Hi, I'd like you to start on a powered hip exoskeleton, something people wear at the waist that pushes both thighs along as they walk and climb stairs. Our customers are rental desks at parks and mobility shops, who hand it to a different person every few hours. Staff have to fit it without tools to thighs from 40 to 55 cm round, free the legs quickly, take the pads off for washing and swap the battery by hand. Plan for 2,000 a year. It's a mid-priced product, so cost matters, but not above everything.

Each hip needs at least 10 N m for a short push and 5 N m steady, and the help must keep up with a leg moving at 300°/s. The thigh has to get 30° behind plumb in a long stride, 25° out to the side, and level when the wearer sits down with it on. People swing their arms and use armchairs, so beside the hips nothing hard may stand more than 20 mm out from the waistband, and nothing more than 65 mm off the wearer's back. Aim for 2.2 kg with the battery. It should run 2 hours at an average of 22 W, on 21.6 V nominal. The rental desks' charging racks give 25.2 V at 1.5 A through a 5.5 x 2.1 mm barrel plug, so please fit that.

If the battery dies, the wearer must be able to walk home in it, with the legs swinging freely. There has to be a stop button you can find by feel, and a broken wire to it must stop the drives too. Expect sweat and drizzle, but no hosing down. Nothing that touches the wearer may get hotter than 43 °C.

## Design

**Where the motors can go**

The obvious place for a drive is beside each hip, in line with the joint. The 20 mm limit rules that out: a motor with a 16 mm stack and a 12 mm crank make 28 mm before any gears or bearings. Behind the back, the battery needs the room. So both drives lie end to end in one housing in front of the belly, and a crank hangs from each end.

The price is that the drive's axis is no longer the hip's. I take the hip joint as 104 mm behind the axis and 80 mm below it, with the cuff's ball 314 mm from the hip. The ball's distance from the axis along the strut must then fall from 424 mm, with the thigh 30° back, to 198 mm in sitting. A plain rod with a sliding cuff would stand some 226 mm past the cuff when the wearer sits, beyond the knee. I use a telescopic strut instead.

**Three slides, each with its own job**

One stride, with the crank from 20° back to 35° forward, changes the length by 120 mm. The upper stage gives 109 mm of this under load, so it rolls on eight 683 bearings. The cuff slide gives the rest. With both tube stages out the reach is 497 mm, and 12 N m gives 12/0.497 = 24 N at the cuff. The two sets of rollers stay at least 45 mm apart, so a loaded bearing carries at most 24 × (271.5 + 45)/45/2 = 84 N.

The lower stage slides 120 mm in nylon. A foam pad drags on it, so that it stays at the wearer's length. For sitting, the cuff runs 80 mm up a channel behind the strut. The ball's reach is thus 188 to 497 mm.

The tubes are 6063 extrusions with 1 mm walls. The inner tube, 16 x 7 mm, is loaded most with the lower stage out and the upper one shut. The reach is then 388 mm, and 12/0.388 × 0.139 = 4.3 N m gives about 53 MPa.

A hinge under the crank lets the leg go 30° out and 15° in. The cuff sits on an 8 mm ball. Its shoe clicks into the channel from below, and a button on the strut's foot releases it.

**Torque from a 46 mm barrel**

A 40 mm frameless motor gives 0.2 N m steady and 0.56 N m peak. For 5 N m steady at 90% efficiency I need at least 5/(0.2 × 0.9) = 28:1. A single planetary stage with a 15-tooth sun and module 0.5 would then need a ring of about 200 mm. Two stages of 6:1 share one 75-tooth ring in a 46 mm barrel and give 36:1. That is 0.2 × 36 × 0.9 = 6.5 N m steady, which I rate at 6.4 N m. The 12 N m peak takes 0.37 N m, or 5.2 A. A worm would hold the leg when power is lost, so it is out. For the same reason there is no brake.

At the peak each output planet pin carries 12/(3 × 0.01125) = 356 N, overhung from a seat 4 mm long. The pressure at the seat's edge is about 230 MPa, close to the yield of 6061, so the carrier is 42CrMo4. Eight spring pins hold the ring in its cast housing, with 11.7/(8 × 0.0205) = 71 N each.

Two 6803 bearings carry the output, with centres 6.2 mm apart, and the strut runs 15 mm outside the outer one. With the leg 7° out the outer one sees about 310 N. With it 30° out and the strut long, 12 N m would put about 1.07 kN on the outer bearing, against a static rating near 0.93 kN. At 10 N m it is 0.89 kN. This is the tightest point of the drive.

With the thigh 30° back, the ball is 424 mm along the strut from the drive but 311 mm from the hip, which gets only 8.8 N m peak and 4.7 N m steady. The crank needs 10 × 424/311 = 13.6 N m peak and 6.8 N m steady: a motor of 0.23 N m steady, a tenth over the bare 0.21 because the 90% is a guess, and output bearings for 1.21 kN, which may add length and weight. Which motor and bearings these are, how the housings make room for them, and whether gears, pins and strut bear 13.6 N m has still to be worked out. The model below has the weaker drive; build none before the stronger one is in.

**What the drives push against**

When legs work in turn, the two torques are opposite and cancel through the housing. It is a closed tube, and 34 teeth on the seam's lip carry the shear between its halves. The alternative, a stiff frame round the pelvis, adds mass and is harder to fit to many people. A soft belt holds only about 2 N m of unbalanced torque, by estimate, before the housing rolls. So there is little help in rising from a chair with both legs. If one drive fades alone, the roll could trip the wearer, so the controller has to lower the other with it; the model doesn't provide for that yet.

A 3 mm bracket at each end ties the belt to the gear housing. Its lugs stop a pin in the crank at 45° back and 115° forward; the controller stops 5° earlier. But at 40° the thigh is 55° back, further than hips go: the controller's limit must move to 25°, where the thigh is about 35° back, and the rear lug to 30°, so that a wearer with a deeper belly doesn't strike it in a long stride. Off the leg, nothing keeps a cuff from tipping by its own weight, so a light hold at its ball has to be worked out too. The model below has neither the new stops nor this hold; build none before they are in.

**Battery and stop loop**

25.2 V means six lithium cells in series. Six 18650 cells of 2.5 Ah hold 21.6 × 2.5 = 54 Wh. Side by side in one layer, the pack stands 55.5 mm off the wearer's back, lumbar pad included. A second layer would add about 19 mm and break the limit. Magnets hold the pack in its dock, and a cut corner lets it in one way only.

One braided lead runs along the left of the belt into the housing. No cable crosses a joint, since each driver board sits on the back of its motor. The stop key opens a normally closed loop in that lead. A break in the loop has the same effect: it shuts off both bridges and their supply.

**Making 2,000 a year**

Shells, keys, sliders, cuffs and battery case are injection moulded, so they have draft. The gear housings and strut feet are die-cast A380, with bores and threads machined afterwards. The motor housings are turned in one chucking to keep stator and bearing in line. Suns and planets are hobbed and case-hardened, and the ring is broached. Cranks and strut heads are milled 7075, the brackets are laser-cut, and the tubes are sawn and hard-anodised. Webbing is cut hot and sewn; pads are pressed or die-cut foam. Motors, bearings, cells, buckles, switches and the display are bought.

**Building and servicing it**

The main board and then both complete drives go into the rear shell from the front, followed by the sensor boards. The brackets are screwed on, then the front cover. Each strut is built on its crank and held to the output hexagon by one M5 screw. Once the cranks and their hub rings are off, the belt comes away with its brackets: six screws a side and one plug. The hip and lumbar pads are held by hook and loop for washing; the cuff pads are still bonded.

**Check against the brief**

- **Torque:** missed with the thigh back, and for the short push also at plumb, where the hip gets 12 × 303/381 = 9.5 N m. Motor and gears give 12 N m peak and 6.4 N m steady, but at full spread the output bearings are past their limit.
- **Speed:** to be tested. The drive is rated at 460°/s, which is 2,760 rpm at the motor.
- **Thigh 30° back:** met. The crank stands at 22° back, and the cuff tilts about 8° of its 14°. At the crank's present 40° limit the cuff would need 15°, so its pad has to give.
- **25° to the side:** met, 30°.
- **Sitting with thighs level:** missed. For the hip position that I assumed, the ball needs 198 mm and can reach 188 mm, but a hip some 11 mm further behind the drive uses that up. At 110° of crank only about 1 mm is left, so other builds are to be tested. The housing is also in the way: its underside is about 42 mm above that hip joint, and a level thigh 40 cm round reaches about 64 mm above it. The housing must sit higher or be cut away below, and the strut's reach be worked out again.
- **20 mm beside the hips:** met. The stop key stands highest, about 16.5 mm from the belt's face.
- **65 mm off the back:** met, 55.5 mm.
- **2.2 kg:** missed. The pieces add up to an estimated 2.5 kg, and the stronger drive may add to that. I see no cheap cure; would you accept 2.5 kg or somewhat more?
- **2 hours at 22 W and 21.6 V:** met, 54/22 = 2.45 hours.
- **Charging plug:** met. The pack's 5.5 x 2.1 mm socket is rated for 30 V and 3 A, and the racks give 25.2 V and 1.5 A.
- **Thighs of 40 to 55 cm:** to be tested. The straps should fit 34 to 61 cm.
- **Fitting, release and battery by hand:** met, with magnetic buckles, the cuff buttons and the magnetic dock.
- **Washable pads:** missed at the cuffs. Hip and lumbar pads come off their hook and loop, but the bonded cuff pads can only be wiped. They must get hook and loop too.
- **Free swing without power:** to be tested. Nothing locks the leg, but the wearer turns the motor through 36:1.
- **Stop button and broken wire:** met. The key stands 1.2 mm proud of a raised boss.
- **43 °C:** to be tested. About 9 W leaves by the walls and by vents underneath, and a thermistor on each driver board cuts the torque.
- **Sweat and drizzle:** to be tested. Switches are sealed, but the housing is vented.
- **Price:** not costed.

design.py (build123d, millimetres) builds the pieces and their assembly, and ends with product, the parts list, where each made piece names the folder of its shop programs. Its other words: bodies: what moves as one, the first standing still; joins: how the copies of a body hold; joints: a tree, each at 0 in the pose drawn; stops: copies that meet at the end of a range; couples: gears, screws, belts and cables; springs: their two ends; order: each copy with the way it comes from, and how far; show: about six seconds of the product at work; stands: false if it is held, hung or bolted down; mounted: what a wall, door or bench holds; yearly: how many are made in a year; spec: the ratings, loads, sizes and flows of such a product; drives: what moves each axis; tools: tool points with their payload; harnesses: wires and cables with their ends, holds and runs, cut to length. Part 1 of 4:

FILE: design.py
"""Front-worn powered hip exoskeleton: two geared drives in a housing on the belly swing telescopic struts that are strapped to the thighs.

Left and right are the wearer's; the left (side 1) is at +x. Turned profiles are lists of (diameter, z).
"""

import functools
import math

from build123d import *


# ---------------------------------------------------------------- Skeleton and pose
SIDES = (1, -1)
AXIS_HEIGHT = 416  # over the lower cuff's edge
STRUT_X = 127
CRANK_LENGTH = 57
HIP_RANGE, HIP_STOPS = (-40, 110), (-45, 115)  # forward of plumb: the controller's limits and the hard stops
WEARER_HIP, WEARER_REACH = (104, -80), 314  # the hip joint behind and below the drive's axis, and from there to the cuff's ball
SEATED = 97  # the cranks' angle when the thighs are level
SPREAD_RANGE = (-15, 30)  # outward
SWIVEL, CUFF_TILT = 30, 14  # each way
HIP_POSE = {1: 3, -1: -31}
SPREAD_POSE = {1: -1.5, -1: 7}
LOWER_POSE = {1: 0, -1: 65}
SWIVEL_POSE = {1: 18, -1: 28}
TILT_POSE = {1: 0, -1: 7}

# ---------------------------------------------------------------- Screws
PITCH = {2: 0.4, 2.5: 0.45, 3: 0.5, 5: 0.8}
CLEARANCE = {2: 2.2, 2.2: 2.4, 2.5: 2.9, 3: 3.4, 5: 5.5}
CLOSE_HOLE = 2.7  # for an M2.5 screw that also sets an angle
COUNTERSINK = {3: 6.7, 5: 11.2}  # ISO 10642
PILOT, BOSS_D = 1.7, 4.4  # for 2.2 tapping screws
INSERT_D, INSERT_LENGTH, INSERT_HOLE = 4, 6, 4.06  # as set in its tapered hole: the knurl, 4.6 across, has melted into the boss
PRESS_FIT, LEAD_IN = 0.02, 0.3

# ---------------------------------------------------------------- Housing: X across, Y up the seam's plane, Z out of the front
SHELL_TILT = 25  # the seam's plane leans back
WALL = 2.2
END_RADIUS, DRAFT = 6, 0.75
SHUT_OFF = 3  # the draft of notches and edges at which the halves of a mould meet
# x, top, ridge, bottom, front depth, rear depth
SKIN_ROWS = [(0, 17, -3, -32, 35, 23), (18, 18.3, -3.4, -32.3, 35, 24), (36, 22, -4.4, -33.2, 35.5, 27), (54, 26.7, -5.6, -34.6, 36, 30),
             (72, 32, -6.8, -36.8, 37, 32.5), (90, 37.7, -7.5, -38.5, 36, 34), (108, 43.5, -7, -35, 29.5, 35)]
END_TAPER = (0, 0, 1.5, -2.5, 0)  # the bottom and the front go on falling away through the rounded end
SHOULDER_DEPTH, CHIN_DEPTH, RIDGE_R, EDGE_R = 12, 16, 8, 7  # a flat top slopes down from the shoulder to the ridge, and a plumb front falls from there to the chin
# Control points of the rear half's section: share of the height from the top, share of the depth
REAR_CURVE = [(0, 0), (0.012, 0.9), (0.2, 1.2), (0.7, 1.15), (0.988, 0.8), (1, 0)]
SHELL_END = SKIN_ROWS[-1][0] + END_RADIUS
LIP_HEIGHT = 1.4
TOOTH, TEETH = (5, 3.5, 80), [0] + [s * x for s in SIDES for x in (10, 18, 26, 42, 50, 58, 74, 82)]  # on the lip: length, height, flank angle
SEAM = [(106.3, 60, 0), (86.3, 15, -20), (95, -28, 7), (108, -47, 0)]  # between front shell and corner cap
TRIM_WIDTH, TRIM_PROUD, TRIM_FLANGE = 3.2, 0.6, 6.8  # widths at the rim
LAP = 1.2  # thickness of the flanges that lie behind the wall
WINDOW, WINDOW_Y = (32, 17), -13
SHELL_SCREWS = [(s * x, y) for s in SIDES for x, y in ((34, 16), (35, -27.5), (66, 25.7), (66, -30), (100, 35.5))]
CAP_SCREW = (107.6, -27)
WELL_D, WELL_WALL, WELL_FLOOR = 5, 1.4, 2
CABLE_ENTRY = (15, -22)  # Y, Z in the left end
INLET_PLUG = (88, 15, -23.8)
VENT, VENTS = (2, 7), [(s * x, -26.5) for s in SIDES for x in (*range(2, 19, 4), *range(43, 60, 4), 73, 77)]  # underneath, clear of the wearer; they also drain
KEY_PLAY, KEY_EAR, KEY_TRAVEL = 0.3, 1.2, 0.25
KEY_FLOAT = 0.4  # between a key's ears and the cover, so that no tolerance holds the switch down
KEY_BOSS, KEY_SOCKET, KEY_GRIP, KEY_SOCKET_DEPTH = 5.7, 3.7, 3.42, 2  # three flats in the socket are crushed by the switch's stem
GATE_POST_D, SHELL_GATE, GATE_ROOM = 3, (46, -28), 0.6  # keys and front shell are gated on a hidden post, the trims on an end that stands clear
MIDDLE_KEY = dict(size=(50, 7.5, 3), at=(0, 7), angle=0, proud=0.6, seat=14, gate=0)
SIDE_KEY = dict(size=(19, 4.4, 1.8), at=(82, 24), angle=14, proud=0.3, seat=14.4, gate=6)
KEY_WALL, KEY_CORE, KEY_POCKET, KEY_POCKETS = 1.6, 2.2, 7, [s * x for s in SIDES for x in (5.3, 19)]  # the middle key is hollow
KEY_CREST = 31.4  # its front edge is blunted
SWITCH_W, SWITCH_BODY, SWITCH_BUTTON = 6, 3.5, 3.5
MIDDLE_SWITCH_HEIGHT, SIDE_SWITCH_HEIGHT, STOP_SWITCH_HEIGHT = 9.5, 7, 7
MIDDLE_SWITCHES = [(s * 12, 9) for s in SIDES]

# ---------------------------------------------------------------- Boards and display
BOARD_T, SENSOR_BOARD_T = 1.6, 1
MAIN_BOARD, MAIN_BOARD_Y, MAIN_BOARD_Z = (58, 41), -7, -3.4
MAIN_SCREWS = [(s * 25.5, y) for s in SIDES for y in (9.5, -23.5)]
INLET_PADS = (-1, 2)
STAND_LEGS = [(s * 12, WINDOW_Y) for s in SIDES]
STAND_HEIGHT, STAND_PLATE, STAND_WINDOW = 22, 1.5, (15, 9)
DISPLAY, DISPLAY_SOCKET = (31, 17.6, 2.6), (10, 3, 4.3)
DRIVER_BOARD_D, DRIVER_SCREW_CIRCLE, DRIVER_SPACER = 36, 29, 4
SENSOR_BOARD_X, SENSOR_BOARD_W, SENSOR_BOARD_Y, SENSOR_HEAD = (76.7, 110.4), 8, 27.3, (7, 10)
SENSOR_SCREWS_X, SIDE_SWITCH_X = (89.5, 101), 82
PHASE_X, PHASE_PITCH = -15, 2.5  # the motor's pads on the driver board
# The nets of each lead, in pin order
BELT_NETS, DRIVE_NETS, PHASE_NETS = ("VBAT", "GND", "LOOP", "STOP"), ("+24V", "EN", "CANH", "GND", "GND", "CANL"), ("U", "V", "W")
SENSOR_NETS, DISPLAY_NETS = ("+3V3", "GND", "SCL", "SDA", "KEY"), ("GND", "+3V3", "SCK", "MOSI", "LCD_RST", "LCD_DC", "LCD_CS", "LIGHT")

# ---------------------------------------------------------------- Hip drive: z outward from the motor's back
DRIVE_X = 45.5
MODULE, SUN_TEETH, PLANET_TEETH, PLANETS, BACKLASH = 0.5, 15, 30, 3, 0.04
SHIFT = 0.3  # modules: the suns' profile is shifted outward, that of planets and ring inward
RING_TEETH = SUN_TEETH + 2 * PLANET_TEETH
STAGE_RATIO = 1 + RING_TEETH / SUN_TEETH
PLANET_ORBIT = MODULE * (SUN_TEETH + PLANET_TEETH) / 2
STATOR_D, STACK, STATOR_BORE, END_WINDING, STATOR_SLOTS = 40, 16, 25.5, 3.6, 12
ROTOR_D, ROTOR_BORE, ROTOR_OVERHANG, ROTOR_POLES = 24.7, 17, 2, 14
ROTOR_BEARING, OUTPUT_BEARING = (6, 13, 5), (17, 26, 5)  # 686 and 6803
MOTOR_D, MOTOR_SCREW_Z, MOTOR_SCREW_ANGLES = 43, 32, (90, 215, 325)  # spaced unevenly, so that the motor goes in at one angle only
SHIELD_D, SHIELD_T, SHIELD_SCREWS, LEAD_HOLE_D, LEAD_HOLE_AT = 40.6, 4, 4, 9, (-14, 0)
SHIELD_FLOOR, SHIELD_HUB, BEARING_SPRING = 1, 6, (10, 12.6, 0.8)  # the wave spring: bore, outside, working height (1.2 when free)
REAR_BEARING_Z, STACK_Z, FRONT_BEARING_Z = SHIELD_FLOOR + BEARING_SPRING[2], 8.5, 29.5
WASHER_Z, WASHER_T = FRONT_BEARING_Z + ROTOR_BEARING[2], 0.5
RING_Z, RING_D, RING_LENGTH = WASHER_Z + WASHER_T, 41, 17
END_PLAY, FIRST_FACE, SECOND_FACE = 0.3, 5, 8
CARRIER_D, CARRIER_T, PIN_D, BUSH_D = 31, 3, 4, 5.5
SUN_BORE, SUN_FLAT = 4, 1.6  # the flat: from the axis
FIRST_Z = RING_Z + END_PLAY
CARRIER_Z = FIRST_Z + FIRST_FACE + END_PLAY
SECOND_Z = CARRIER_Z + CARRIER_T + END_PLAY
FLANGE_Z = SECOND_Z + SECOND_FACE + END_PLAY
FIRST_PIN, SECOND_PIN = 8, 12  # the pins and the second sun end flush with their carriers' backs: they are pressed home on a flat anvil
FLANGE_END = SECOND_Z + END_PLAY + SECOND_PIN
FLANGE_POCKET, FLANGE_POCKET_ORBIT = (8, 4.5), 9.5  # diameter and depth: they lighten the output carrier between its pins
RING_PIN, RING_PINS, RING_PIN_Z = (2.5, 4), 8, CARRIER_Z + CARRIER_T / 2  # spring pins between the stages take the ring's reversing torque
MOUTH_Z, BARREL_D, BARREL_END, NOSE_D, NOSE_START, NOSE_Z = 28.5, 46, 57, 37, 61, 69
SNAP_RING = (24, 27, 1.2)
OUTER_BEARING_Z = NOSE_Z - OUTPUT_BEARING[2]
SNAP_RING_Z = OUTER_BEARING_Z - SNAP_RING[2]
INNER_BEARING_Z = SNAP_RING_Z - OUTPUT_BEARING[2]
ROTOR_MAGNET, OUTPUT_MAGNET = (2, 6, 3), (30, 38, 3)  # bore, outside, height
ROTOR_MAGNET_Z, OUTPUT_MAGNET_Z = -2.2, 53.5
WING_SPAN, WING_T, WING_X, WING_SINK = 63.4, 6, (79.5, 103.5), 0.4  # the screws' heads lie clear under the sensor board
WING_SCREWS = [(x, s * 27.4) for x in (84, 95) for s in SIDES]
NOSE_SCREWS, NOSE_SCREW_CIRCLE = 6, 31.5
NOSE_TAP, MOTOR_TAP, SHIELD_TAP, OUTPUT_TAP = (2.5, 5.7, 7.2), (2.5, 5.3, 6.8), (2, 4.5, 5.8), (5, 9, 11.5)  # thread, its depth, the drill's depth
HEXAGON = 14

# ---------------------------------------------------------------- Crank and strut
CRANK_T, CRANK_HUB_R, CRANK_NECK, CRANK_EDGE, CRANK_END = 12, 17, 12.5, 2, 5.5
CRANK_Z = STRUT_X - CRANK_T / 2 - DRIVE_X
CAP_D, CAP_T = 26, 4
HEXAGON_END = CRANK_Z + CRANK_T - CAP_T - 0.5
HUB_RING_D, SPACER_D = 24, 19.5
BRACKET_T, BRACKET_R, BRACKET_BORE = 3, 21, 23
STOP_PIN, STOP_PIN_SEAT, STOP_ORBIT, STOP_LUG = (5, 14), 8, 24.5, (25.5, 13, 3)  # the lug's tip: orbit, degrees past the pin, radius
HINGE_PIN, HINGE_PIN_LENGTH, HINGE_BUSH, HINGE_FLANGE = 6, 20, (8, 4), (12, 1)
TUBE_TOP, HEAD_TOP, HEAD_EDGE = 5, 10, 4  # over the hinge
HEAD_BOTTOM = -8.5
FORK_GAP, FORK_REACH, FORK_CORNER = CRANK_NECK + 2 * HINGE_FLANGE[1] + 0.1, 8, 2  # the pocket for the crank's end; its reach is from the pin
TUBE_WALL = 1
OUTER_TUBE, MIDDLE_TUBE, INNER_TUBE = (26, 23, 5), (21, 12, 2.5), (16, 7, 2)  # width, depth, corner radius
OUTER_LENGTH, MIDDLE_LENGTH, INNER_LENGTH = 167, 169, 150.5
FOOT_ROOT, FOOT_LAND = 1, (2, 1.5)  # the radius at the root of the foot's spigot; the inner tube stands clear of it on two lands, so wide and high
INNER_TOP = FOOT_LAND[1] + INNER_LENGTH
COLLAR_LENGTH, COLLAR_END, END_RING_LENGTH, GUIDE_PROUD = 34, (29.4, 30.5, 6), 5, 0.4
COLLAR_WALL, COLLAR_FLOOR, SLIDER_HEAD, SLIDER_LIP = 1.4, 10, 10, 1.5
SPIGOT, UPPER_SLIDER, LOWER_SLIDER = 10, 31.5, 17
SLIDER_SKIRT, SLIDER_TAIL = 15.5, 15  # the upper slider goes on below its skirt as two tails of this width, which keep the rollers 45 apart
DRAG_PAD = (11, 12, 4)  # soft foam, 35 kPa when squeezed by a sixth: it drags with about 2.5 N
GLUE_GAP = 0.05  # cement between mouldings
BOND_GAP, SLIDE_PLAY, ROLLER_PLAY = 0.15, 0.25, 0.15  # a side, for tubes within 0.15 and mouldings within 0.1 across; the bonds are of gap-filling epoxy
ROLLER, ROLLER_X, ROLLER_SLOT, AXLE_LENGTH, AXLE_HOLE = (3, 7, 3), 6.3, 3.4, 20, 2.9  # 683 bearings carry the upper stage
COLLAR_AXLES = [(s * ((MIDDLE_TUBE[1] + ROLLER[1]) / 2 + ROLLER_PLAY), -6) for s in SIDES]
SLIDER_AXLES = [(s * ((OUTER_TUBE[1] - ROLLER[1]) / 2 - TUBE_WALL - ROLLER_PLAY), 6) for s in SIDES]
BUFFER, BUFFER_Y = (12, 3, 1.5), 8.8  # rubber at both ends of the upper stage's stroke
COLLAR_DOWN = OUTER_LENGTH - TUBE_TOP
MIDDLE_DOWN = COLLAR_DOWN - BUFFER[2] - UPPER_SLIDER
UPPER_TRAVEL = MIDDLE_DOWN - SLIDER_HEAD - BUFFER[2] + HEAD_BOTTOM
LOWER_TRAVEL = INNER_TOP - END_RING_LENGTH - SPIGOT - LOWER_SLIDER
# The foot, and the cuff's track behind it: z up from its shoulder, y toward the thigh
FOOT_W, FOOT_HEIGHT, FOOT_FRONT, FOOT_EDGE = 22, 27, 7.5, 2.5
FOOT_BACK, FOOT_SPIGOT, FOOT_DRAFT = COLLAR_END[1] / 2 + 2, FOOT_LAND[1] + 20, 2  # the track passes behind the collar, also when the thigh bends it forward
FOOT_POCKET, FOOT_POCKET_AT, FOOT_POCKET_FLOOR = (4.4, 7.8, 1), (6, -7.4), -4
TRACK, TRACK_LENGTH, TRACK_MOUTH = (16, 11, 1), 98, 9.8  # width, depth, corner radius
TRACK_FLOOR, TRACK_WALL, TRACK_LIP, TRACK_CORNER = 2, 1.2, 1.5, 0.4
TRACK_SCREWS, TRACK_TAP = (-3.8, -10.8), (3, 7, 8.5)
SHOE_PLAY, SHOE_LENGTH, SHOE_TRAVEL, SHOE_FLOOR = 0.2, 18, 80, 5  # the floor: from the ball's centre
SHOE_W, SHOE_CROWN = TRACK[0] - 2 * (TRACK_WALL + SHOE_PLAY), TRACK_MOUTH - 2 * SHOE_PLAY
SHOE_LEDGE, SHOE_LEAD = 4, (3.5, 0.4)  # the ledge that the latch catches, from the middle; the ramp that leads to it
SHOE_PIN, SHOE_PINS, TRACK_PIN = (2, 12), [(s * 6.5, -2.3) for s in SIDES], (2, 16)
BALL_D, BALL_AT = 8, (FOOT_BACK + TRACK_FLOOR + SHOE_PLAY + SHOE_FLOOR, -16.5)
STUD_NECK, STUD_REACH, STUD_THREAD, STUD_FLOOR, STUD_WASHER, NUT_HEIGHT = 4, 12, 8, 4, (5.3, 10, 1), 2.5  # M5
BUTTON = (10, 9)
BUTTON_SUNK, LATCH_T, LATCH_WALL, LATCH_PLAY = 0.3, 3, 2, 0.2
LATCH_CATCH, LATCH_TRAVEL, LATCH_HOOK, LATCH_BEVEL, LATCH_FLARE, LATCH_SHOULDER = 1.5, 2, 3, 2, 1.4, 10.5
LATCH_SPARE = 0.3  # it rests on the shoe, so far short of its stop
LATCH_TOP = BALL_AT[1] - SHOE_LEDGE
LATCH_BOTTOM = LATCH_TOP - LATCH_T
TRACK_BACK, TRACK_START = FOOT_BACK + TRACK[1], LATCH_TOP + 0.3
SHOE_SHOULDER = TRACK_BACK - TRACK_LIP - SHOE_PLAY
TRACK_PIN_AT = (BALL_AT[0] - SHOE_FLOOR / 2, BALL_AT[1] + SHOE_TRAVEL + (SHOE_LENGTH + TRACK_PIN[0]) / 2)
SPRING_D, SPRING_WIRE, SPRING_COILS, SPRING_FREE, SPRING_FITTED, SPRING_Z = 5, 0.5, 8, 17.5, 11.7, -17.6  # 4.4 N shut and 5.9 N open

# ---------------------------------------------------------------- Cuff: z out of its front, y up
CUFF_R, CUFF_WALL, CUFF_ANGLE, CUFF_HEIGHT, CUFF_END_HEIGHT, CUFF_BOSS = 74, 2.5, 47, 76, 57, 4.5
CUFF_PANEL, CUFF_PANEL_PROUD = (21, 17), 0.8  # the raised middle: half its width at half height, and at the edges
CUFF_TRIM, CUFF_TRIM_HEIGHT, CUFF_TRIM_W, CUFF_TRIM_PROUD = (42, 46), 54, 2.2, 1  # the bright bow: x of its middle, and of its ends
CUFF_TRIM_SUNK = 0.7
CUFF_PAD_T, CUFF_PAD_ANGLE, CUFF_PAD_HEIGHT = 5, 40, 58
CUFF_BAR_D, CUFF_BAR_ANGLE, CUFF_SLOT_X = 5, 45, 47  # the strap's eye goes round the shell's end
CUFF_OFFSET = STUD_REACH + STUD_WASHER[2] + CUFF_BOSS  # from its front to the ball
THIGH_R = 62
THIGH_Y = CUFF_WALL + CUFF_PAD_T + THIGH_R
WEBBING, WEBBING_T = 38, 1.5
LAYER = WEBBING_T + 0.1
BAR_D, PINCH, SEWN_END, BELT_SEWN_END = 3, 6, 36, 86  # from the bar: an end lies on its strap from the pinch on, and is box-stitched there
EYE_R = BAR_D / 2 + WEBBING_T / 2
BUCKLE_BAR_Z = 2.5
WAIST_BUCKLE = dict(reach=26, width=54, height=14)  # reach: from the middle to each bar
THIGH_BUCKLE, THIGH_BUCKLE_ANGLE = dict(reach=17, width=46, height=9), 130
THIGH_FOLD_ANGLE, THIGH_SPARE = 90, 90  # the free end, long enough for a 61 cm thigh, is doubled back behind the leg from this angle on

# ---------------------------------------------------------------- Belt: angles run from the front round each hip
BELT_TILT, BELT_CENTRE, BELT_FLAT = 10, (151.5, 6), 48
LINER_R, LINER_T, LINER_START = 116, 3, 24
LINER_HEIGHT, LINER_BACK_HEIGHT, LINER_RISE = 48, 90, (-45, 100)  # it widens between these two y
BELT_R = LINER_R + LINER_T + WEBBING_T / 2
BELT_FACE = BELT_R + WEBBING_T / 2
FOLD_R, FOLD_FACE = BELT_R + LAYER, BELT_FACE + LAYER  # where an end of the belt lies back on it
BRACKET_BAR, BRACKET_BAR_Y, BRACKET_SLOT = 4, 46.5, 4.5
GROMMET = (3.6, 11, 13, 1.2)  # bore, groove, flange, its thickness
PAD_ANGLE, PAD_LOBE, PAD_T, PAD_HEIGHT = 41.5, 23, 19, 62
LUMBAR_PAD = (96, 80, 14)
WAIST_BUCKLE_ANGLE, KEEPER_ANGLE, TAIL_ANGLE, TAIL_STRAIGHT = 52.5, 90, 98, 37
KEEPER, KEEPER_WALL = (14, 52), 2
CURL_R, CURL_TURN, CURL_SLANT = 55, 195, 33  # the belt's free end curls outward and down
TAIL_PATH = [(0, 0, 0), (75, -30, -30), (112.4, -12.4, EYE_R), (101.5, -7.8, 0)]  # then it hangs, and ends in a hem that cannot pass the buckle
POD_ANGLE, POD, POD_CORNER, POD_EDGE, POD_SHIFT = 48, (68, 46, 10), 9, 4, 15  # its key stands at the angle, and its middle lies so far behind that
POD_BOSS, STOP_KEY, STOP_TRAVEL = (23, 23, 13.5), (13, 13), 1.2
POD_WALL, POD_RIM, POD_SEAT = 1.5, 5, 5.6
SEWN_T = 1  # nylon that a needle goes through
LEAD_Y, LEAD_D, GUIDE_ANGLES, CABLE_GUIDE = -12, 3.6, (112, 145), (8, 13, 1.2)

# ---------------------------------------------------------------- Battery: z out from the back, y up
DOCK_DEPTH, DOCK_SEAT, DOCK_RIDGE, DOCK_PLAY, CASE_WALL = 19, 7, 14, 0.5, 2
DOCK_FLARE, DOCK_NOTCH = (3, 4), 40  # the mouth widens so much over such a depth, and is cut away for the fingers
DOCK_GROOVE, DOCK_GROOVES = (2.5, 20), [(x, 7) for x in (-54, -18, 18, 54)]  # for the bar tacks
PACK, PACK_BASE, PACK_CORNER, PACK_KEY = (132, 80, 30), 10, 6, 12  # one corner is cut off, so that it docks one way round only
GRIP = (34, 4, 2.5)  # a ledge along both long sides
MAGNET, MAGNETS = (10, 3), [(x, y) for x in (-48, 48) for y in (-28, 28)]
CONTACT, CONTACT_PITCH, CONTACT_D, CONTACT_HOLE, CONTACT_FLANGE = (21, 7), 7, 3, 4.4, (24, 10, 1.2)
POLES = [(k * CONTACT_PITCH, 0) for k in (1, 0, -1)]  # plus, pilot, minus
CELLS, CELL_D, CELL_LENGTH, CELL_PITCH, CELL_SHIFT = 6, 18.4, 65, 19, -6  # 18650
PACK_BOARD_INSET, PACK_BOARD_Z, PACK_SCREWS = 3, 7, [(CELL_SHIFT + s * CELL_PITCH, y) for s in SIDES for y in (-24, 24)]
BEAD_D, BEAD_PITCH, THERMISTORS = 3, 2.5, [(CELL_SHIFT + 2 * k * CELL_PITCH, 23) for k in (-1, 0, 1)]  # each is bonded to a pair of cans
CHARGE_SOCKET, CHARGE_X, CHARGE_AXIS, CHARGE_MOUTH = (9, 14.5, 11), 57.5, 6.5, (6.4, 9.5)  # for a 5.5 x 2.1 barrel plug
CHARGE_PINS = (1.3, 6, 11.7)  # their holes, their pitch, and their middle from the case's side
CELL_PAD, CELL_PAD_SQUEEZE = (108, 36, 1), 0.3
CELL_LIFT = CELL_D / 2 + CELL_PAD[2] - CELL_PAD_SQUEEZE  # the cells' axes over the board
LINK_T, LINK_W, LINK_LEG, LINK_FOOT, LINK_BEND = 0.3, 8, 5, 3.5, 0.5
CELL_RIB, CELL_RIB_PLAY, CELL_RIB_LEAD = (1.2, 5), 0.35, 1.5  # a rib of the lid stands before each end of each cell, so that no shock comes on the links

# ---------------------------------------------------------------- Turned profiles
STATOR_SEAT = STACK_Z + STACK
ROTOR_SEAT = STATOR_SEAT + ROTOR_OVERHANG
REAR_BEARING_END = REAR_BEARING_Z + ROTOR_BEARING[2]
ROTOR_JOURNAL, OUTPUT_JOURNAL = ROTOR_BEARING[0] + 0.005, OUTPUT_BEARING[0] + 0.01  # k6
OUTPUT_SEAT = OUTPUT_BEARING[1] - 0.01  # M7
MOTOR_SPIGOT = MOTOR_D - 0.04


def lead_in(d, z, across, along, size=LEAD_IN):
    """The two corners of a chamfer at (d, z): first on the end face, then on the diameter."""
    return [(d + 2 * across * size, z), (d, z + along * size)]


def sleeve(bore, outside, length, size=0.2):
    """The profile of a plain ring with its edges broken."""
    return [*lead_in(outside, 0, -1, 1, size), *lead_in(outside, length, -1, -1, size)[::-1], *lead_in(bore, length, 1, -1, size), *lead_in(bore, 0, 1, 1, size)[::-1]]


GEAR_HOUSING = [(BARREL_D, MOUTH_Z), (BARREL_D, BARREL_END), (NOSE_D, NOSE_START), (NOSE_D, NOSE_Z), *lead_in(OUTPUT_SEAT, NOSE_Z, 1, -1),
                *lead_in(OUTPUT_SEAT, INNER_BEARING_Z, 1, 1)[::-1], (RING_D - 2, INNER_BEARING_Z), (RING_D - 2, RING_Z + RING_LENGTH),
                (RING_D, RING_Z + RING_LENGTH), *lead_in(RING_D, WASHER_Z, 1, 1)[::-1], (MOTOR_D, WASHER_Z), *lead_in(MOTOR_D, MOUTH_Z, 1, 1)[::-1]]
MOTOR_HOUSING = [(MOTOR_SPIGOT, 0), *lead_in(MOTOR_SPIGOT, WASHER_Z, -1, -1)[::-1], (ROTOR_BEARING[1], WASHER_Z), *lead_in(ROTOR_BEARING[1], FRONT_BEARING_Z, 1, 1)[::-1],
                 (STATOR_D - 1.4, FRONT_BEARING_Z), (STATOR_D - 1.4, STATOR_SEAT), (STATOR_D + 0.05, STATOR_SEAT), (STATOR_D + 0.05, SHIELD_T),
                 (SHIELD_D, SHIELD_T), *lead_in(SHIELD_D, 0, 1, 1)[::-1]]
END_SHIELD = [(SHIELD_D - 0.04, 0), *lead_in(SHIELD_D - 0.04, SHIELD_T, -1, -1, 0.1)[::-1], (17, SHIELD_T), (17, SHIELD_HUB),
              *lead_in(ROTOR_BEARING[1], SHIELD_HUB, 1, -1), (ROTOR_BEARING[1], SHIELD_FLOOR), (10, SHIELD_FLOOR), (10, 0)]
ROTOR_SHAFT = [(0, ROTOR_MAGNET_Z), *lead_in(ROTOR_MAGNET[0] - 0.04, ROTOR_MAGNET_Z, -1, 1, 0.2), (ROTOR_MAGNET[0] - 0.04, ROTOR_MAGNET_Z + ROTOR_MAGNET[2]),
               *lead_in(ROTOR_JOURNAL, ROTOR_MAGNET_Z + ROTOR_MAGNET[2], -1, 1), (ROTOR_JOURNAL, REAR_BEARING_END), (8, REAR_BEARING_END), (8, STACK_Z + 2),
               *lead_in(ROTOR_BORE - 0.04, STACK_Z + 2, -1, 1), (ROTOR_BORE - 0.04, ROTOR_SEAT), (19, ROTOR_SEAT), (19, ROTOR_SEAT + 1), (8, ROTOR_SEAT + 1),
               (8, FRONT_BEARING_Z), (ROTOR_JOURNAL, FRONT_BEARING_Z), *lead_in(ROTOR_JOURNAL, FIRST_Z, -1, -1)[::-1], (SUN_BORE - 0.04, FIRST_Z),
               *lead_in(SUN_BORE - 0.04, FIRST_Z + FIRST_FACE, -1, -1)[::-1], (0, FIRST_Z + FIRST_FACE)]
OUTPUT_CARRIER = [(0, FLANGE_Z), (CARRIER_D + 1, FLANGE_Z), (CARRIER_D + 1, OUTPUT_MAGNET_Z), (OUTPUT_MAGNET[0] - 0.06, OUTPUT_MAGNET_Z),
                  *lead_in(OUTPUT_MAGNET[0] - 0.06, FLANGE_END, -1, -1)[::-1], (SPACER_D, FLANGE_END), (SPACER_D, INNER_BEARING_Z),
                  (OUTPUT_JOURNAL, INNER_BEARING_Z), *lead_in(OUTPUT_JOURNAL, HEXAGON_END, -1, -1, 1.8)[::-1], (0, HEXAGON_END)]
HUB_RING_LENGTH, HUB_RING_NECK = CRANK_Z - NOSE_Z, BRACKET_T + 0.4
HUB_RING = [(SPACER_D, 0), (SPACER_D, HUB_RING_NECK), *lead_in(HUB_RING_D, HUB_RING_NECK, -1, 1), (HUB_RING_D, HUB_RING_LENGTH),
            (OUTPUT_BEARING[0] + 0.1, HUB_RING_LENGTH), *lead_in(OUTPUT_BEARING[0] + 0.1, 0, 1, 1, 0.2)[::-1]]
CRANK_CAP = [(CAP_D - 0.2, 0), *lead_in(CAP_D - 0.2, CAP_T, -1, -1, 0.5)[::-1], *lead_in(CLEARANCE[5], CAP_T, 1, -1, (COUNTERSINK[5] - CLEARANCE[5]) / 2), (CLEARANCE[5], 0)]
BEARING_SPACER = [(SPACER_D, 0), (SPACER_D, SNAP_RING[2]), (OUTPUT_BEARING[0] + 0.1, SNAP_RING[2]), (OUTPUT_BEARING[0] + 0.1, 0)]
RING_BLANK = sleeve(MODULE * (RING_TEETH - 2 * SHIFT - 2), RING_D - 0.04, RING_LENGTH, 0.3)


# ---------------------------------------------------------------- Features
def turned(profile, mode=Mode.ADD):
    with BuildSketch(Plane.XZ) as half:
        Polygon(*[(d / 2, z) for d, z in profile], align=None)
    return revolve(half.sketch, Axis.Z, mode=mode)


def ring(bore, outside, z0, z1, mode=Mode.ADD):
    turned([(bore, z0), (outside, z0), (outside, z1), (bore, z1)], mode)


def pad(width, height, radius, z0, z1, draft=0, at=((0, 0),), angle=0, on=Plane.XY, mode=Mode.ADD):
    """Rounded rectangles extruded from z0 to z1; a positive draft narrows them on the way."""
    with BuildSketch(on.offset(z0)) as outline:
        with Locations(*at):
            RectangleRounded(width, height, radius, rotation=angle) if radius else Rectangle(width, height, rotation=angle)
    extrude(outline.sketch, z1 - z0, taper=draft, mode=mode)


def post(d, z0, z1, draft=0, at=((0, 0),), on=Plane.XY, mode=Mode.ADD):
    """Round bosses or holes, d across at z0; a positive draft narrows them toward z1."""
    far = d - 2 * abs(z1 - z0) * math.tan(math.radians(draft))
    shape = turned([(0, z0), (d, z0), (far, z1), (0, z1)], Mode.PRIVATE)
    add([on.location * Pos(*spot) * shape for spot in at], mode=mode)


def mouth(d, z, inward, at=((0, 0),), on=Plane.XY):
    """The lead-in of holes that start at z."""
    post(d + 2 * LEAD_IN, z, z + 2 * inward * LEAD_IN, 45, at, on, Mode.SUBTRACT)


def drilled(d, z0, z1, at, on=Plane.XY, point=118):
    """Blind holes from z0 to z1, with the drill's point beyond."""
    hole = turned([(0, z0), (d, z0), (d, z1), (0, z1 + math.copysign(d / 2 / math.tan(math.radians(point / 2)), z1 - z0))], Mode.PRIVATE)
    add([on.location * Pos(*spot) * hole for spot in at], mode=Mode.SUBTRACT)


def tapped(size, places):
    """Blind tapped holes, each going down the z of its place."""
    d, thread, depth = size
    core = d - PITCH[d]
    hole = turned([(0, 1), (d, 1), (d, -thread), (core, -thread), (core, -depth), (0, -depth - 0.3 * core)], Mode.PRIVATE)
    add([place * hole for place in places], mode=Mode.SUBTRACT)


def polar(radius, angle):
    return radius * math.cos(math.radians(angle)), radius * math.sin(math.radians(angle))


def circle_of(count, diameter):
    return [polar(diameter / 2, k * 360 / count) for k in range(count)]


def drum(radius, centre_depth, mode):
    """A wide cylinder along Y behind the XY plane: the curve of a hip or a thigh."""
    with Locations((0, 0, -centre_depth)):
        Cylinder(radius, 200, rotation=(90, 0, 0), mode=mode)


def grown(section, by):
    """A tube's section, larger all round."""
    return section[0] + 2 * by, section[1] + 2 * by, max(section[2] + by, 0.6)


def straights(rollers, offset=0):
    """The straights (start, end, heading) of a path that wraps rollers (x, y, r); r is negative where it turns right. offset: to its left."""
    found = []
    for (x0, y0, r0), (x1, y1, r1) in zip(rollers, rollers[1:]):
        heading = math.atan2(y1 - y0, x1 - x0) - math.asin((r1 - r0) / math.hypot(x1 - x0, y1 - y0))
        left = Vector(-math.sin(heading), math.cos(heading))
        found.append((Vector(x0, y0) - left * (r0 - offset), Vector(x1, y1) - left * (r1 - offset), heading))
    return found


def wrapped(rollers, offset=0):
    """That path as lines and arcs."""
    runs = straights(rollers, offset)
    with BuildLine() as path:
        Line(*runs[0][:2])
        for (_, last, heading), (start, end, _) in zip(runs, runs[1:]):
            TangentArc(last, start, tangent=(math.cos(heading), math.sin(heading)))
            Line(start, end)
    return path.line


def strip(rollers, thickness):
    """The face of a strip that follows that path."""
    left, right = straights(rollers, thickness / 2), straights(rollers, -thickness / 2)
    with BuildSketch() as face:
        with BuildLine():
            add([wrapped(rollers, thickness / 2), wrapped(rollers, -thickness / 2)])
            Line(left[0][0], right[0][0])
            Line(left[-1][1], right[-1][1])
        make_face()
    return face.sketch


def band(rollers, width=WEBBING, thickness=WEBBING_T):
    with BuildPart() as webbing:
        extrude(strip(rollers, thickness), width / 2, both=True)
    return webbing.part


def pinch(bar, toward):
    """The roller under which an end that has gone round the bar comes to lie on its own strap."""
    start, _, heading = straights([bar, toward], math.copysign(LAYER + EYE_R, bar[2]))[0]
    return start.X + PINCH * math.cos(heading), start.Y + PINCH * math.sin(heading), -math.copysign(EYE_R, bar[2])


def eye(bar, toward, length=SEWN_END):
    """The start of a path whose end is folded round a bar, and lies back on itself for that length."""
    offset, (x, y, radius) = math.copysign(LAYER, bar[2]), toward
    start, end, _ = straights([bar, toward], offset)[0]
    along, beyond = (end - start).normalized(), length - (end - start).length
    if beyond < PINCH:
        return [(*tuple(start + along * length)[:2], 0), pinch(bar, toward), bar]
    tip = Vector(x, y) + (end + along * 2 - Vector(x, y)).rotate(Axis.Z, math.degrees((beyond - 2) / (radius - offset)))
    return [(tip.X, tip.Y, 0), (x, y, offset - radius), pinch(bar, toward), bar]


def backward(rollers):
    return [(x, y, -r) for x, y, r in rollers[::-1]]


def with_eyes(rollers, last=SEWN_END):
    return [*eye(*rollers[:2]), *rollers[1:-1], *backward(eye(*backward(rollers)[:2], last))]


def lathe_piece(profile):
    with BuildPart() as piece:
        turned(profile)
    return piece.part


def plain_ring(bore, outside, height):
    with BuildPart() as piece:
        ring(bore, outside, 0, height)
    return piece.part


def mirrored(piece):
    with BuildPart() as other:
        add(piece)
        mirror(about=Plane.YZ, mode=Mode.REPLACE)
    return other.part


# ---------------------------------------------------------------- Housing
def skin_section(row, half, inset, lean=0):
    x, top, ridge, bottom, front, rear = row
    with BuildSketch(Plane(Pos(x, 0) * Rot(0, -half * lean, 0) * Plane.YZ.location)) as outline:
        with BuildLine():
            if half > 0:
                shoulder, edge = (EDGE_R + depth * math.tan(math.radians(SHUT_OFF)) for depth in (SHOULDER_DEPTH, CHIN_DEPTH))
                chin = front - RIDGE_R - (ridge - bottom - edge) * math.tan(math.radians(SHELL_TILT)) + (RIDGE_R - EDGE_R) / math.cos(math.radians(SHELL_TILT))
                add(wrapped([(top - inset, 0, 0), (top - shoulder, SHOULDER_DEPTH, EDGE_R - inset), (ridge, front - RIDGE_R, RIDGE_R - inset),
                             (bottom + edge, chin, EDGE_R - inset), (bottom + inset, 0, 0)]))
            else:
                Bezier(*[(top - inset + (bottom - top + 2 * inset) * u, (inset - rear) * v) for u, v in REAR_CURVE])
            Line((bottom + inset, 0), (top - inset, 0))
        make_face()
    return outline.sketch


@functools.cache
def skin(half, inset=0):
    """The front (1) or rear (-1) half of the housing as a solid, inset from its outside."""
    last, radius = SKIN_ROWS[-1], END_RADIUS - inset
    turns = [math.radians(a) for a in range(0, 81, 16)]
    with BuildPart() as body:
        loft([skin_section(row, half, inset) for row in [(-x, *rest) for x, *rest in SKIN_ROWS[:0:-1]] + SKIN_ROWS])
        for side in SIDES:
            loft([skin_section((side * (last[0] + radius * share), *(size + step * share * radius / END_RADIUS for size, step in zip(last[1:], END_TAPER))),
                               half, inset + radius * (1 - math.cos(a)), side * DRAFT * share) for a in turns for share in [math.sin(a) / math.sin(turns[-1])]])
    return body.part


def rim(inset):
    """The housing's outline in the seam's plane."""
    return skin(-1, inset).faces().filter_by(Plane.XY).sort_by(SortBy.AREA)[-1]


def comb(higher, mode=Mode.INTERSECT):
    """The lip seen from the side. The housing carries one drive's torque to the other as a tube: these teeth wedge into the front shell and take the seam's shear."""
    length, height, flank = TOOTH
    with BuildSketch(Plane.XZ) as outline:
        Rectangle(3 * SHELL_END, LIP_HEIGHT + higher, align=(Align.CENTER, Align.MIN))
        with Locations(*[(x, 0) for x in TEETH]):
            Trapezoid(length, height + higher, flank, align=(Align.CENTER, Align.MIN))
    extrude(outline.sketch, 60, both=True, mode=mode)


def vents(larger=0, mode=Mode.SUBTRACT):
    pad(*grown((*VENT, 0.9), larger), -6, -40, -0.5, VENTS, mode=mode)


def key_places():
    return [MIDDLE_KEY] + [dict(SIDE_KEY, at=(s * SIDE_KEY["at"][0], SIDE_KEY["at"][1]), angle=s * SIDE_KEY["angle"]) for s in SIDES]


def key_pad(key, larger, z0, z1, draft, mode=Mode.ADD):
    pad(*grown(key["size"], larger), z0, z1, draft, [key["at"]], key["angle"], mode=mode)


def key_slots(larger=0):
    """They widen outward: their blades stand on the mould's cavity."""
    for key in key_places():
        key_pad(key, KEY_PLAY + larger, key["seat"] + KEY_FLOAT, 40, -0.5, Mode.SUBTRACT)


def nose_openings(mode=Mode.SUBTRACT):
    for side in SIDES:
        post(NOSE_D + 0.6, side * (SHELL_END - 5), side * (SHELL_END + 10), on=Plane.YZ, mode=mode)


def lead_notch(mode=Mode.SUBTRACT):
    """The way in for the belt lead and its grommet."""
    side, floor, top = GROMMET[2] / 2 + 0.5, -GROMMET[2] / 2 - 0.5, TOOTH[1] - CABLE_ENTRY[1]
    wide = side + (top - floor) * math.tan(math.radians(SHUT_OFF))
    with BuildSketch(Plane.YZ.offset(SHELL_END + 10)) as notch:
        with Locations(CABLE_ENTRY):
            Polygon((-side, floor), (side, floor), (wide, top), (-wide, top), align=None)
        fillet(notch.vertices().group_by(Axis.Y)[0], side - 0.3)
    extrude(notch.sketch, -14, mode=mode)


def along_seam(width, start=-1, mode=Mode.ADD):
    """A drafted wall that stands on the seam."""
    return loft([Pos(0, 0, start + z) * strip(SEAM, width - 2 * z * math.tan(math.radians(DRAFT))) for z in (0, 42)], ruled=True, mode=mode)


@functools.cache
def front_panels():
    """The front half's wall, parted at both seams: right cap, middle, left cap."""
    gap = along_seam(TRIM_WIDTH + 2 * GLUE_GAP, mode=Mode.PRIVATE)
    with BuildPart() as rebate:
        extrude(rim(WALL / 2), 2 * TOOTH[1], dir=(0, 0, 1))
        comb(0.2)
    with BuildPart() as wall:
        add(skin(1))
        add(skin(1, WALL), mode=Mode.SUBTRACT)
        add(rebate.part, mode=Mode.SUBTRACT)
        add([gap, mirrored(gap)], mode=Mode.SUBTRACT)
    return wall.solids().sort_by(Axis.X)


def make_front_shell():
    with BuildPart() as inside:
        post(BOSS_D, 0, 40, -DRAFT, SHELL_SCREWS)
        pad(WALL, 7, 0, LIP_HEIGHT + 0.6, 40, -0.5, [(x, y + math.copysign(3.5, y)) for x, y in (*SHELL_SCREWS, SHELL_GATE)])  # webs to the wall
        post(GATE_POST_D, 0, 40, -DRAFT, [SHELL_GATE])
        for key in key_places():  # guide sleeves
            key_pad(key, KEY_PLAY + 1.2, key["seat"] + KEY_FLOAT, 40, -0.5)
        add(skin(1, WALL * 0.75), mode=Mode.INTERSECT)
    with BuildPart() as shell:
        add([front_panels()[1], inside.part])
        post(PILOT, 0, 7, 0.5, SHELL_SCREWS, mode=Mode.SUBTRACT)
        key_slots()
        pad(*WINDOW, 3, 20, 40, at=[(0, WINDOW_Y)], mode=Mode.SUBTRACT)
    return shell.part


@functools.cache
def make_left_corner_cap():
    with BuildPart() as boss:
        post(BOSS_D, 0, 40, -DRAFT, [CAP_SCREW])
        pad(6, 1.2, 0, LIP_HEIGHT + 1, 40, -DRAFT, [(CAP_SCREW[0] + 4, CAP_SCREW[1])])  # rib to the end wall
        add(skin(1, WALL * 0.75), mode=Mode.INTERSECT)
    with BuildPart() as cap:
        add([front_panels()[2], boss.part])
        post(PILOT, 0, 7, 0, [CAP_SCREW], mode=Mode.SUBTRACT)
        nose_openings()
    return cap.part


def make_right_corner_cap():
    return mirrored(make_left_corner_cap())


@functools.cache
def make_left_trim():
    """A bright bead that stands in the seam; its flange laps shell and cap from behind."""
    with BuildPart() as flange:
        along_seam(TRIM_FLANGE, LIP_HEIGHT + 1)
        add(skin(1, WALL + GLUE_GAP), mode=Mode.INTERSECT)
    with BuildPart() as trim:
        along_seam(TRIM_WIDTH, GATE_ROOM)
        add(skin(1, -TRIM_PROUD), mode=Mode.INTERSECT)
        add(flange.part)
        add(skin(1, WALL + LAP), mode=Mode.SUBTRACT)
        extrude(rim(WALL / 2), LIP_HEIGHT + 0.2, dir=(0, 0, 1), mode=Mode.SUBTRACT)
    return trim.part


def make_right_trim():
    return mirrored(make_left_trim())


def make_lens():
    with BuildPart() as flange:
        pad(WINDOW[0] + 5, WINDOW[1] + 3, 4, 15, 40, at=[(0, WINDOW_Y)])
        add(skin(1, WALL + GLUE_GAP), mode=Mode.INTERSECT)
    with BuildPart() as lens:
        pad(WINDOW[0] - 0.2, WINDOW[1] - 0.2, 2.9, 15, 40, at=[(0, WINDOW_Y)])
        add(skin(1), mode=Mode.INTERSECT)
        add(flange.part)
        add(skin(1, WALL + LAP), mode=Mode.SUBTRACT)
    return lens.part


def gate_post(key):
    return tuple((Pos(*key["at"]) * Rot(0, 0, key["angle"]) * Pos(key["gate"], 0)).position)[:2]


def key_body(key, stem_top, switches):
    """A key that follows the skin; the ears at its ends keep it captive under its sleeve."""
    with BuildPart() as body:
        key_pad(key, 0, key["seat"] - KEY_EAR, 40, 0.5)
        add(skin(1, -key["proud"]), mode=Mode.INTERSECT)
        pad(key["size"][0] + 3, 2.4, 0.5, key["seat"] - KEY_EAR, key["seat"], 0, [key["at"]], key["angle"])
        stem_sockets(key["seat"], stem_top, switches)
        post(GATE_POST_D, key["seat"] - KEY_EAR, stem_top - KEY_SOCKET_DEPTH, 0.5, [gate_post(key)])
    return body.part


def stem_sockets(seat, stem_top, spots):
    post(KEY_BOSS, seat - KEY_EAR, seat, 15, spots)
    post(KEY_BOSS, seat - KEY_EAR, stem_top - KEY_SOCKET_DEPTH, 0.5, spots)
    with BuildSketch(Plane.XY.offset(stem_top)) as sockets:
        with Locations(*spots):
            Circle(KEY_SOCKET / 2)
            with PolarLocations(KEY_GRIP / 2, 3):
                Rectangle(1, KEY_SOCKET, align=(Align.MIN, Align.CENTER), mode=Mode.SUBTRACT)
    extrude(sockets.sketch, -2 * KEY_SOCKET_DEPTH, mode=Mode.SUBTRACT)


def key_pockets():
    with BuildPart() as room:
        pad(KEY_POCKET, MIDDLE_KEY["size"][1] - 2 * KEY_WALL, 1, MIDDLE_KEY["seat"] - 2 * KEY_EAR, 40, 0.5, [(x, MIDDLE_KEY["at"][1]) for x in KEY_POCKETS])
        post(KEY_CORE, 0, 40, 0.5, [(x, y - (KEY_GRIP - KEY_CORE) / 2) for x, y in MIDDLE_SWITCHES])
        add(skin(1, KEY_WALL - MIDDLE_KEY["proud"]), mode=Mode.INTERSECT)
    return room.part


def make_middle_key():
    with BuildPart() as key:
        add(key_body(MIDDLE_KEY, MAIN_BOARD_Z + BOARD_T + MIDDLE_SWITCH_HEIGHT, MIDDLE_SWITCHES))
        split(bisect_by=Plane.XY.offset(KEY_CREST), keep=Keep.BOTTOM)
        add(key_pockets(), mode=Mode.SUBTRACT)
    return key.part


@functools.cache
def make_left_side_key():
    return key_body(SIDE_KEY, WING_T / 2 + SENSOR_BOARD_T + SIDE_SWITCH_HEIGHT, [(SIDE_SWITCH_X, SENSOR_BOARD_Y)])


def make_right_side_key():
    return mirrored(make_left_side_key())


ALL_SHELL_SCREWS = SHELL_SCREWS + [(s * CAP_SCREW[0], CAP_SCREW[1]) for s in SIDES]
DRIVE_SCREWS = [(s * x, s * y) for s in SIDES for x, y in WING_SCREWS]


def screw_wells(larger, floor, mode=Mode.ADD):
    """Notches in the rear shell's flanks, in which the heads of its screws lie."""
    width, reach = WELL_D + 2 * larger, 14
    pad(width, width + reach, width / 2 - 0.2, -floor, -40, -1, [(x, y + math.copysign(reach / 2, y)) for x, y in ALL_SHELL_SCREWS], mode=mode)


def make_rear_shell():
    """Carries both drives and the main board."""
    with BuildPart() as inside:
        screw_wells(WELL_WALL, 0)
        pad(6, 16, 0, 0, -40, -1, [(s * (CAP_SCREW[0] + 5), CAP_SCREW[1] - 5.5) for s in SIDES])  # joins the last wells to the end walls
        post(2 * INSERT_D - 0.4, -WING_T / 2, -40, -DRAFT, DRIVE_SCREWS)
        pad(1.4, 12, 0, -WING_T / 2 - 1, -40, -0.5, [(x, y + math.copysign(9, y)) for x, y in DRIVE_SCREWS])  # ribs to the flanks
        post(INSERT_HOLE, -WING_T / 2, -40, 0.7, DRIVE_SCREWS, mode=Mode.SUBTRACT)
        post(BOSS_D, MAIN_BOARD_Z, -40, -DRAFT, MAIN_SCREWS)
        add(skin(-1, WALL * 0.75), mode=Mode.INTERSECT)
    with BuildPart() as lip:
        extrude(rim(WALL / 2 + 0.1), 2 * TOOTH[1], dir=(0, 0, 1))
        extrude(rim(WALL - 0.05), 2 * TOOTH[1], dir=(0, 0, 1), mode=Mode.SUBTRACT)
        comb(0)
    with BuildPart() as shell:
        add(skin(-1))
        add(skin(-1, WALL), mode=Mode.SUBTRACT)
        add(inside.part)
        add(lip.part)
        screw_wells(0, WELL_FLOOR, Mode.SUBTRACT)
        post(CLEARANCE[2.2], 1, -WELL_FLOOR - 1, at=ALL_SHELL_SCREWS, mode=Mode.SUBTRACT)
        post(PILOT, MAIN_BOARD_Z, MAIN_BOARD_Z - 6, at=MAIN_SCREWS, mode=Mode.SUBTRACT)
        vents()
        nose_openings()
        lead_notch()
    return shell.part

def make_display_stand():
    with BuildPart() as stand:
        pad(DISPLAY[0], DISPLAY[1], 1.5, STAND_HEIGHT - STAND_PLATE, STAND_HEIGHT, at=[(0, WINDOW_Y)])
        pad(*STAND_WINDOW, 1.5, 0, STAND_HEIGHT, at=[(0, WINDOW_Y)], mode=Mode.SUBTRACT)
        post(BOSS_D + 0.4, 0, STAND_HEIGHT - STAND_PLATE, -1, STAND_LEGS)
        post(PILOT, 0, 7, at=STAND_LEGS, mode=Mode.SUBTRACT)
        post(2.4, 7, STAND_HEIGHT, -1, STAND_LEGS, mode=Mode.SUBTRACT)
    return stand.part


def make_display():
    with BuildPart() as display:
        pad(DISPLAY[0], DISPLAY[1], 0.5, 0, DISPLAY[2])
        pad(DISPLAY_SOCKET[0], DISPLAY_SOCKET[1], 0, -DISPLAY_SOCKET[2], 0)
    return display.part


def switch_body(travel=KEY_TRAVEL):
    with BuildPart() as body:
        pad(SWITCH_W, SWITCH_W, 0.3, 0, SWITCH_BODY)
        post(SWITCH_BUTTON + 0.2, SWITCH_BODY - 0.8 - travel, SWITCH_BODY, mode=Mode.SUBTRACT)
    return body.part


def switch_button(height):
    with BuildPart() as button:
        post(SWITCH_BUTTON, SWITCH_BODY - 0.8, height)
    return button.part


# ---------------------------------------------------------------- Boards
def make_main_board():
    with BuildPart() as board:
        pad(*MAIN_BOARD, 2, 0, BOARD_T, at=[(0, MAIN_BOARD_Y)])
        post(CLEARANCE[2.2], 0, BOARD_T, at=MAIN_SCREWS + STAND_LEGS, mode=Mode.SUBTRACT)
    return board.part


def make_driver_board():
    with BuildPart() as board:
        post(DRIVER_BOARD_D, 0, BOARD_T)
        post(CLEARANCE[2], 0, BOARD_T, at=circle_of(3, DRIVER_SCREW_CIRCLE), mode=Mode.SUBTRACT)
    return board.part


def make_sensor_board():
    start, end = (x - SIDE_SWITCH_X for x in SENSOR_BOARD_X)
    with BuildPart() as board:
        pad(end - start, SENSOR_BOARD_W, 1.5, 0, SENSOR_BOARD_T, at=[((start + end) / 2, 0)])
        pad(*SENSOR_HEAD, 1, 0, SENSOR_BOARD_T, at=[(end - SENSOR_HEAD[0] / 2, 0)])
        post(CLEARANCE[2], 0, SENSOR_BOARD_T, at=[(x - SIDE_SWITCH_X, 0) for x in SENSOR_SCREWS_X], mode=Mode.SUBTRACT)
    return board.part


def make_pack_board():
    with BuildPart() as board:
        case_pad(PACK_BOARD_INSET, 0, BOARD_T, 0)
        post(CLEARANCE[2.2], 0, BOARD_T, at=PACK_SCREWS, mode=Mode.SUBTRACT)
        mirror(about=Plane.YZ, mode=Mode.REPLACE)  # it lies face down
    return board.part


# ---------------------------------------------------------------- Hip drive
SUN, PLANET = dict(teeth=SUN_TEETH, shift=SHIFT), dict(teeth=PLANET_TEETH, shift=-SHIFT)
RING_GAPS = dict(teeth=RING_TEETH, shift=-SHIFT, thicker=BACKLASH, dedendum=0.8, addendum=1.25)
SUN_SEAT = dict(SUN, thicker=0.02, dedendum=1, addendum=1.1)  # a slip fit on the sun's teeth


def flanks(teeth, shift, thicker=-BACKLASH, dedendum=1.25, addendum=1, points=3):
    """Involute flanks of 20 degrees, in turn round the gear. thicker: added to a tooth on the pitch circle; shift, dedendum and addendum in modules."""
    pitch, root, tip = (MODULE * (teeth + 2 * height) for height in (0, shift - dedendum, shift + addendum))
    base = pitch * math.cos(math.radians(20))
    thicker += 2 * shift * MODULE * math.tan(math.radians(20))

    def involute(d):
        angle = math.acos(min(base / d, 1))
        return math.tan(angle) - angle

    start = max(root, base)
    rising = [(d / 2, math.pi / 2 / teeth + thicker / pitch + involute(pitch) - involute(d)) for d in (start + (tip - start) * k / (points - 1) for k in range(points))]
    rising = [(root / 2, rising[0][1])] * (root < base) + rising
    return [[(r * math.cos(a), r * math.sin(a)) for r, half in rising[::way] for a in [2 * math.pi * k / teeth - way * half]] for k in range(teeth) for way in (1, -1)]


def gear_face(form):
    sides, edges = flanks(**form), []
    for k, flank in enumerate(sides):
        up = flank[::-1] if k % 2 else flank
        edges += [Edge.make_line(sides[k - 1][-1], flank[0]), Edge.make_three_point_arc(*up[-3:])]
        if len(up) > 3:  # radial below the base circle
            edges.append(Edge.make_line(*up[:2]))
    return Face(Wire(edges))


def gear_blank(form, width, bore=0):
    """The turned blank; its chamfers lead the teeth into mesh."""
    tip = MODULE * (form["teeth"] + 2 + 2 * form["shift"])
    return [*lead_in(tip, 0, -1, 1), *lead_in(tip, width, -1, -1)[::-1], (bore, width), (bore, 0)]


def gear(form, width, bore=0):
    end = gear_blank(form, width)[0][0]
    with BuildPart() as wheel:
        extrude(gear_face(form), width, dir=(0, 0, 1))
        turned([(0, -1), (end - 2, -1), (end + width, width / 2), (end - 2, width + 1), (0, width + 1)], Mode.INTERSECT)
        if bore:
            post(bore, 0, width, mode=Mode.SUBTRACT)
            mouth(bore, 0, 1)
            mouth(bore, width, -1)
    return wheel.part


def sun_bore():
    with BuildSketch() as bore:
        Circle(SUN_BORE / 2)
        with Locations((SUN_FLAT + 0.02 + SUN_BORE / 2, 0)):
            Rectangle(SUN_BORE, SUN_BORE, mode=Mode.SUBTRACT)
    return bore.sketch


def make_first_sun():
    with BuildPart() as sun:
        add(gear(SUN, FIRST_FACE))
        extrude(sun_bore(), FIRST_FACE, mode=Mode.SUBTRACT)
    return sun.part


def make_second_sun():
    return gear(SUN, CARRIER_T + END_PLAY + SECOND_FACE)


def make_first_planet():
    return gear(PLANET, FIRST_FACE, BUSH_D)


def make_second_planet():
    return gear(PLANET, SECOND_FACE, BUSH_D)


RING_PIN_PLACES = [Rot(0, 0, (k + 0.5) * 360 / RING_PINS) * Pos(0, 0, RING_PIN_Z) * Rot(0, 90, 0) for k in range(RING_PINS)]


def make_ring_gear():
    with BuildPart() as wheel:
        turned(RING_BLANK)
        extrude(gear_face(RING_GAPS), RING_LENGTH, dir=(0, 0, 1), mode=Mode.SUBTRACT)
        for place in RING_PIN_PLACES:
            post(RING_PIN[0], 0, RING_D, on=Plane(Pos(0, 0, -RING_Z) * place), mode=Mode.SUBTRACT)
    return wheel.part


def make_first_carrier():
    with BuildPart() as carrier:
        post(CARRIER_D, 0, CARRIER_T)
        extrude(gear_face(SUN_SEAT), CARRIER_T, dir=(0, 0, 1), mode=Mode.SUBTRACT)
        post(PIN_D - PRESS_FIT, 0, CARRIER_T, at=circle_of(PLANETS, 2 * PLANET_ORBIT), mode=Mode.SUBTRACT)
        mouth(PIN_D, 0, 1, circle_of(PLANETS, 2 * PLANET_ORBIT))
    return carrier.part


FLANGE_POCKETS = [polar(FLANGE_POCKET_ORBIT, (k + 0.5) * 360 / PLANETS) for k in range(PLANETS)]


def make_output_carrier():
    with BuildPart() as carrier:
        turned(OUTPUT_CARRIER)
        with BuildSketch(Plane.XY.offset(CRANK_Z - 0.5)):
            Circle(OUTPUT_JOURNAL)
            RegularPolygon((HEXAGON - 0.04) / 2, 6, major_radius=False, mode=Mode.SUBTRACT)
        extrude(amount=CRANK_T, mode=Mode.SUBTRACT)
        post(PIN_D - PRESS_FIT, FLANGE_Z, INNER_BEARING_Z + 1, at=circle_of(PLANETS, 2 * PLANET_ORBIT), mode=Mode.SUBTRACT)
        mouth(PIN_D, FLANGE_Z, 1, circle_of(PLANETS, 2 * PLANET_ORBIT))
        post(FLANGE_POCKET[0], FLANGE_Z, FLANGE_Z + FLANGE_POCKET[1], at=FLANGE_POCKETS, mode=Mode.SUBTRACT)
        tapped(OUTPUT_TAP, [Pos(0, 0, HEXAGON_END)])
    return carrier.part


def wings():
    """The gear housing's two mounting wings, drafted from the parting plane."""
    width, middle = (WING_SPAN - MOTOR_D) / 2 - 0.3, sum(WING_X) / 2 - DRIVE_X
    for way in SIDES:
        pad(width, WING_X[1] - WING_X[0], 1, 0, way * WING_T / 2, 2, [(s * (WING_SPAN - width) / 2, middle) for s in SIDES], on=Plane.XZ)


WING_HOLES = [(y, x - DRIVE_X) for x, y in WING_SCREWS]
SENSOR_HOLES = [(s * SENSOR_BOARD_Y, x - DRIVE_X) for s in SIDES for x in SENSOR_SCREWS_X]
SHIELD_SCREW_PLACES = [Rot(0, 0, 45 + k * 360 / SHIELD_SCREWS) * Pos(0, 0, SHIELD_T / 2) * Rot(0, 90, 0) for k in range(SHIELD_SCREWS)]
MOTOR_SCREW_PLACES = [Rot(0, 0, angle) * Pos(0, 0, MOTOR_SCREW_Z) * Rot(0, 90, 0) for angle in MOTOR_SCREW_ANGLES]
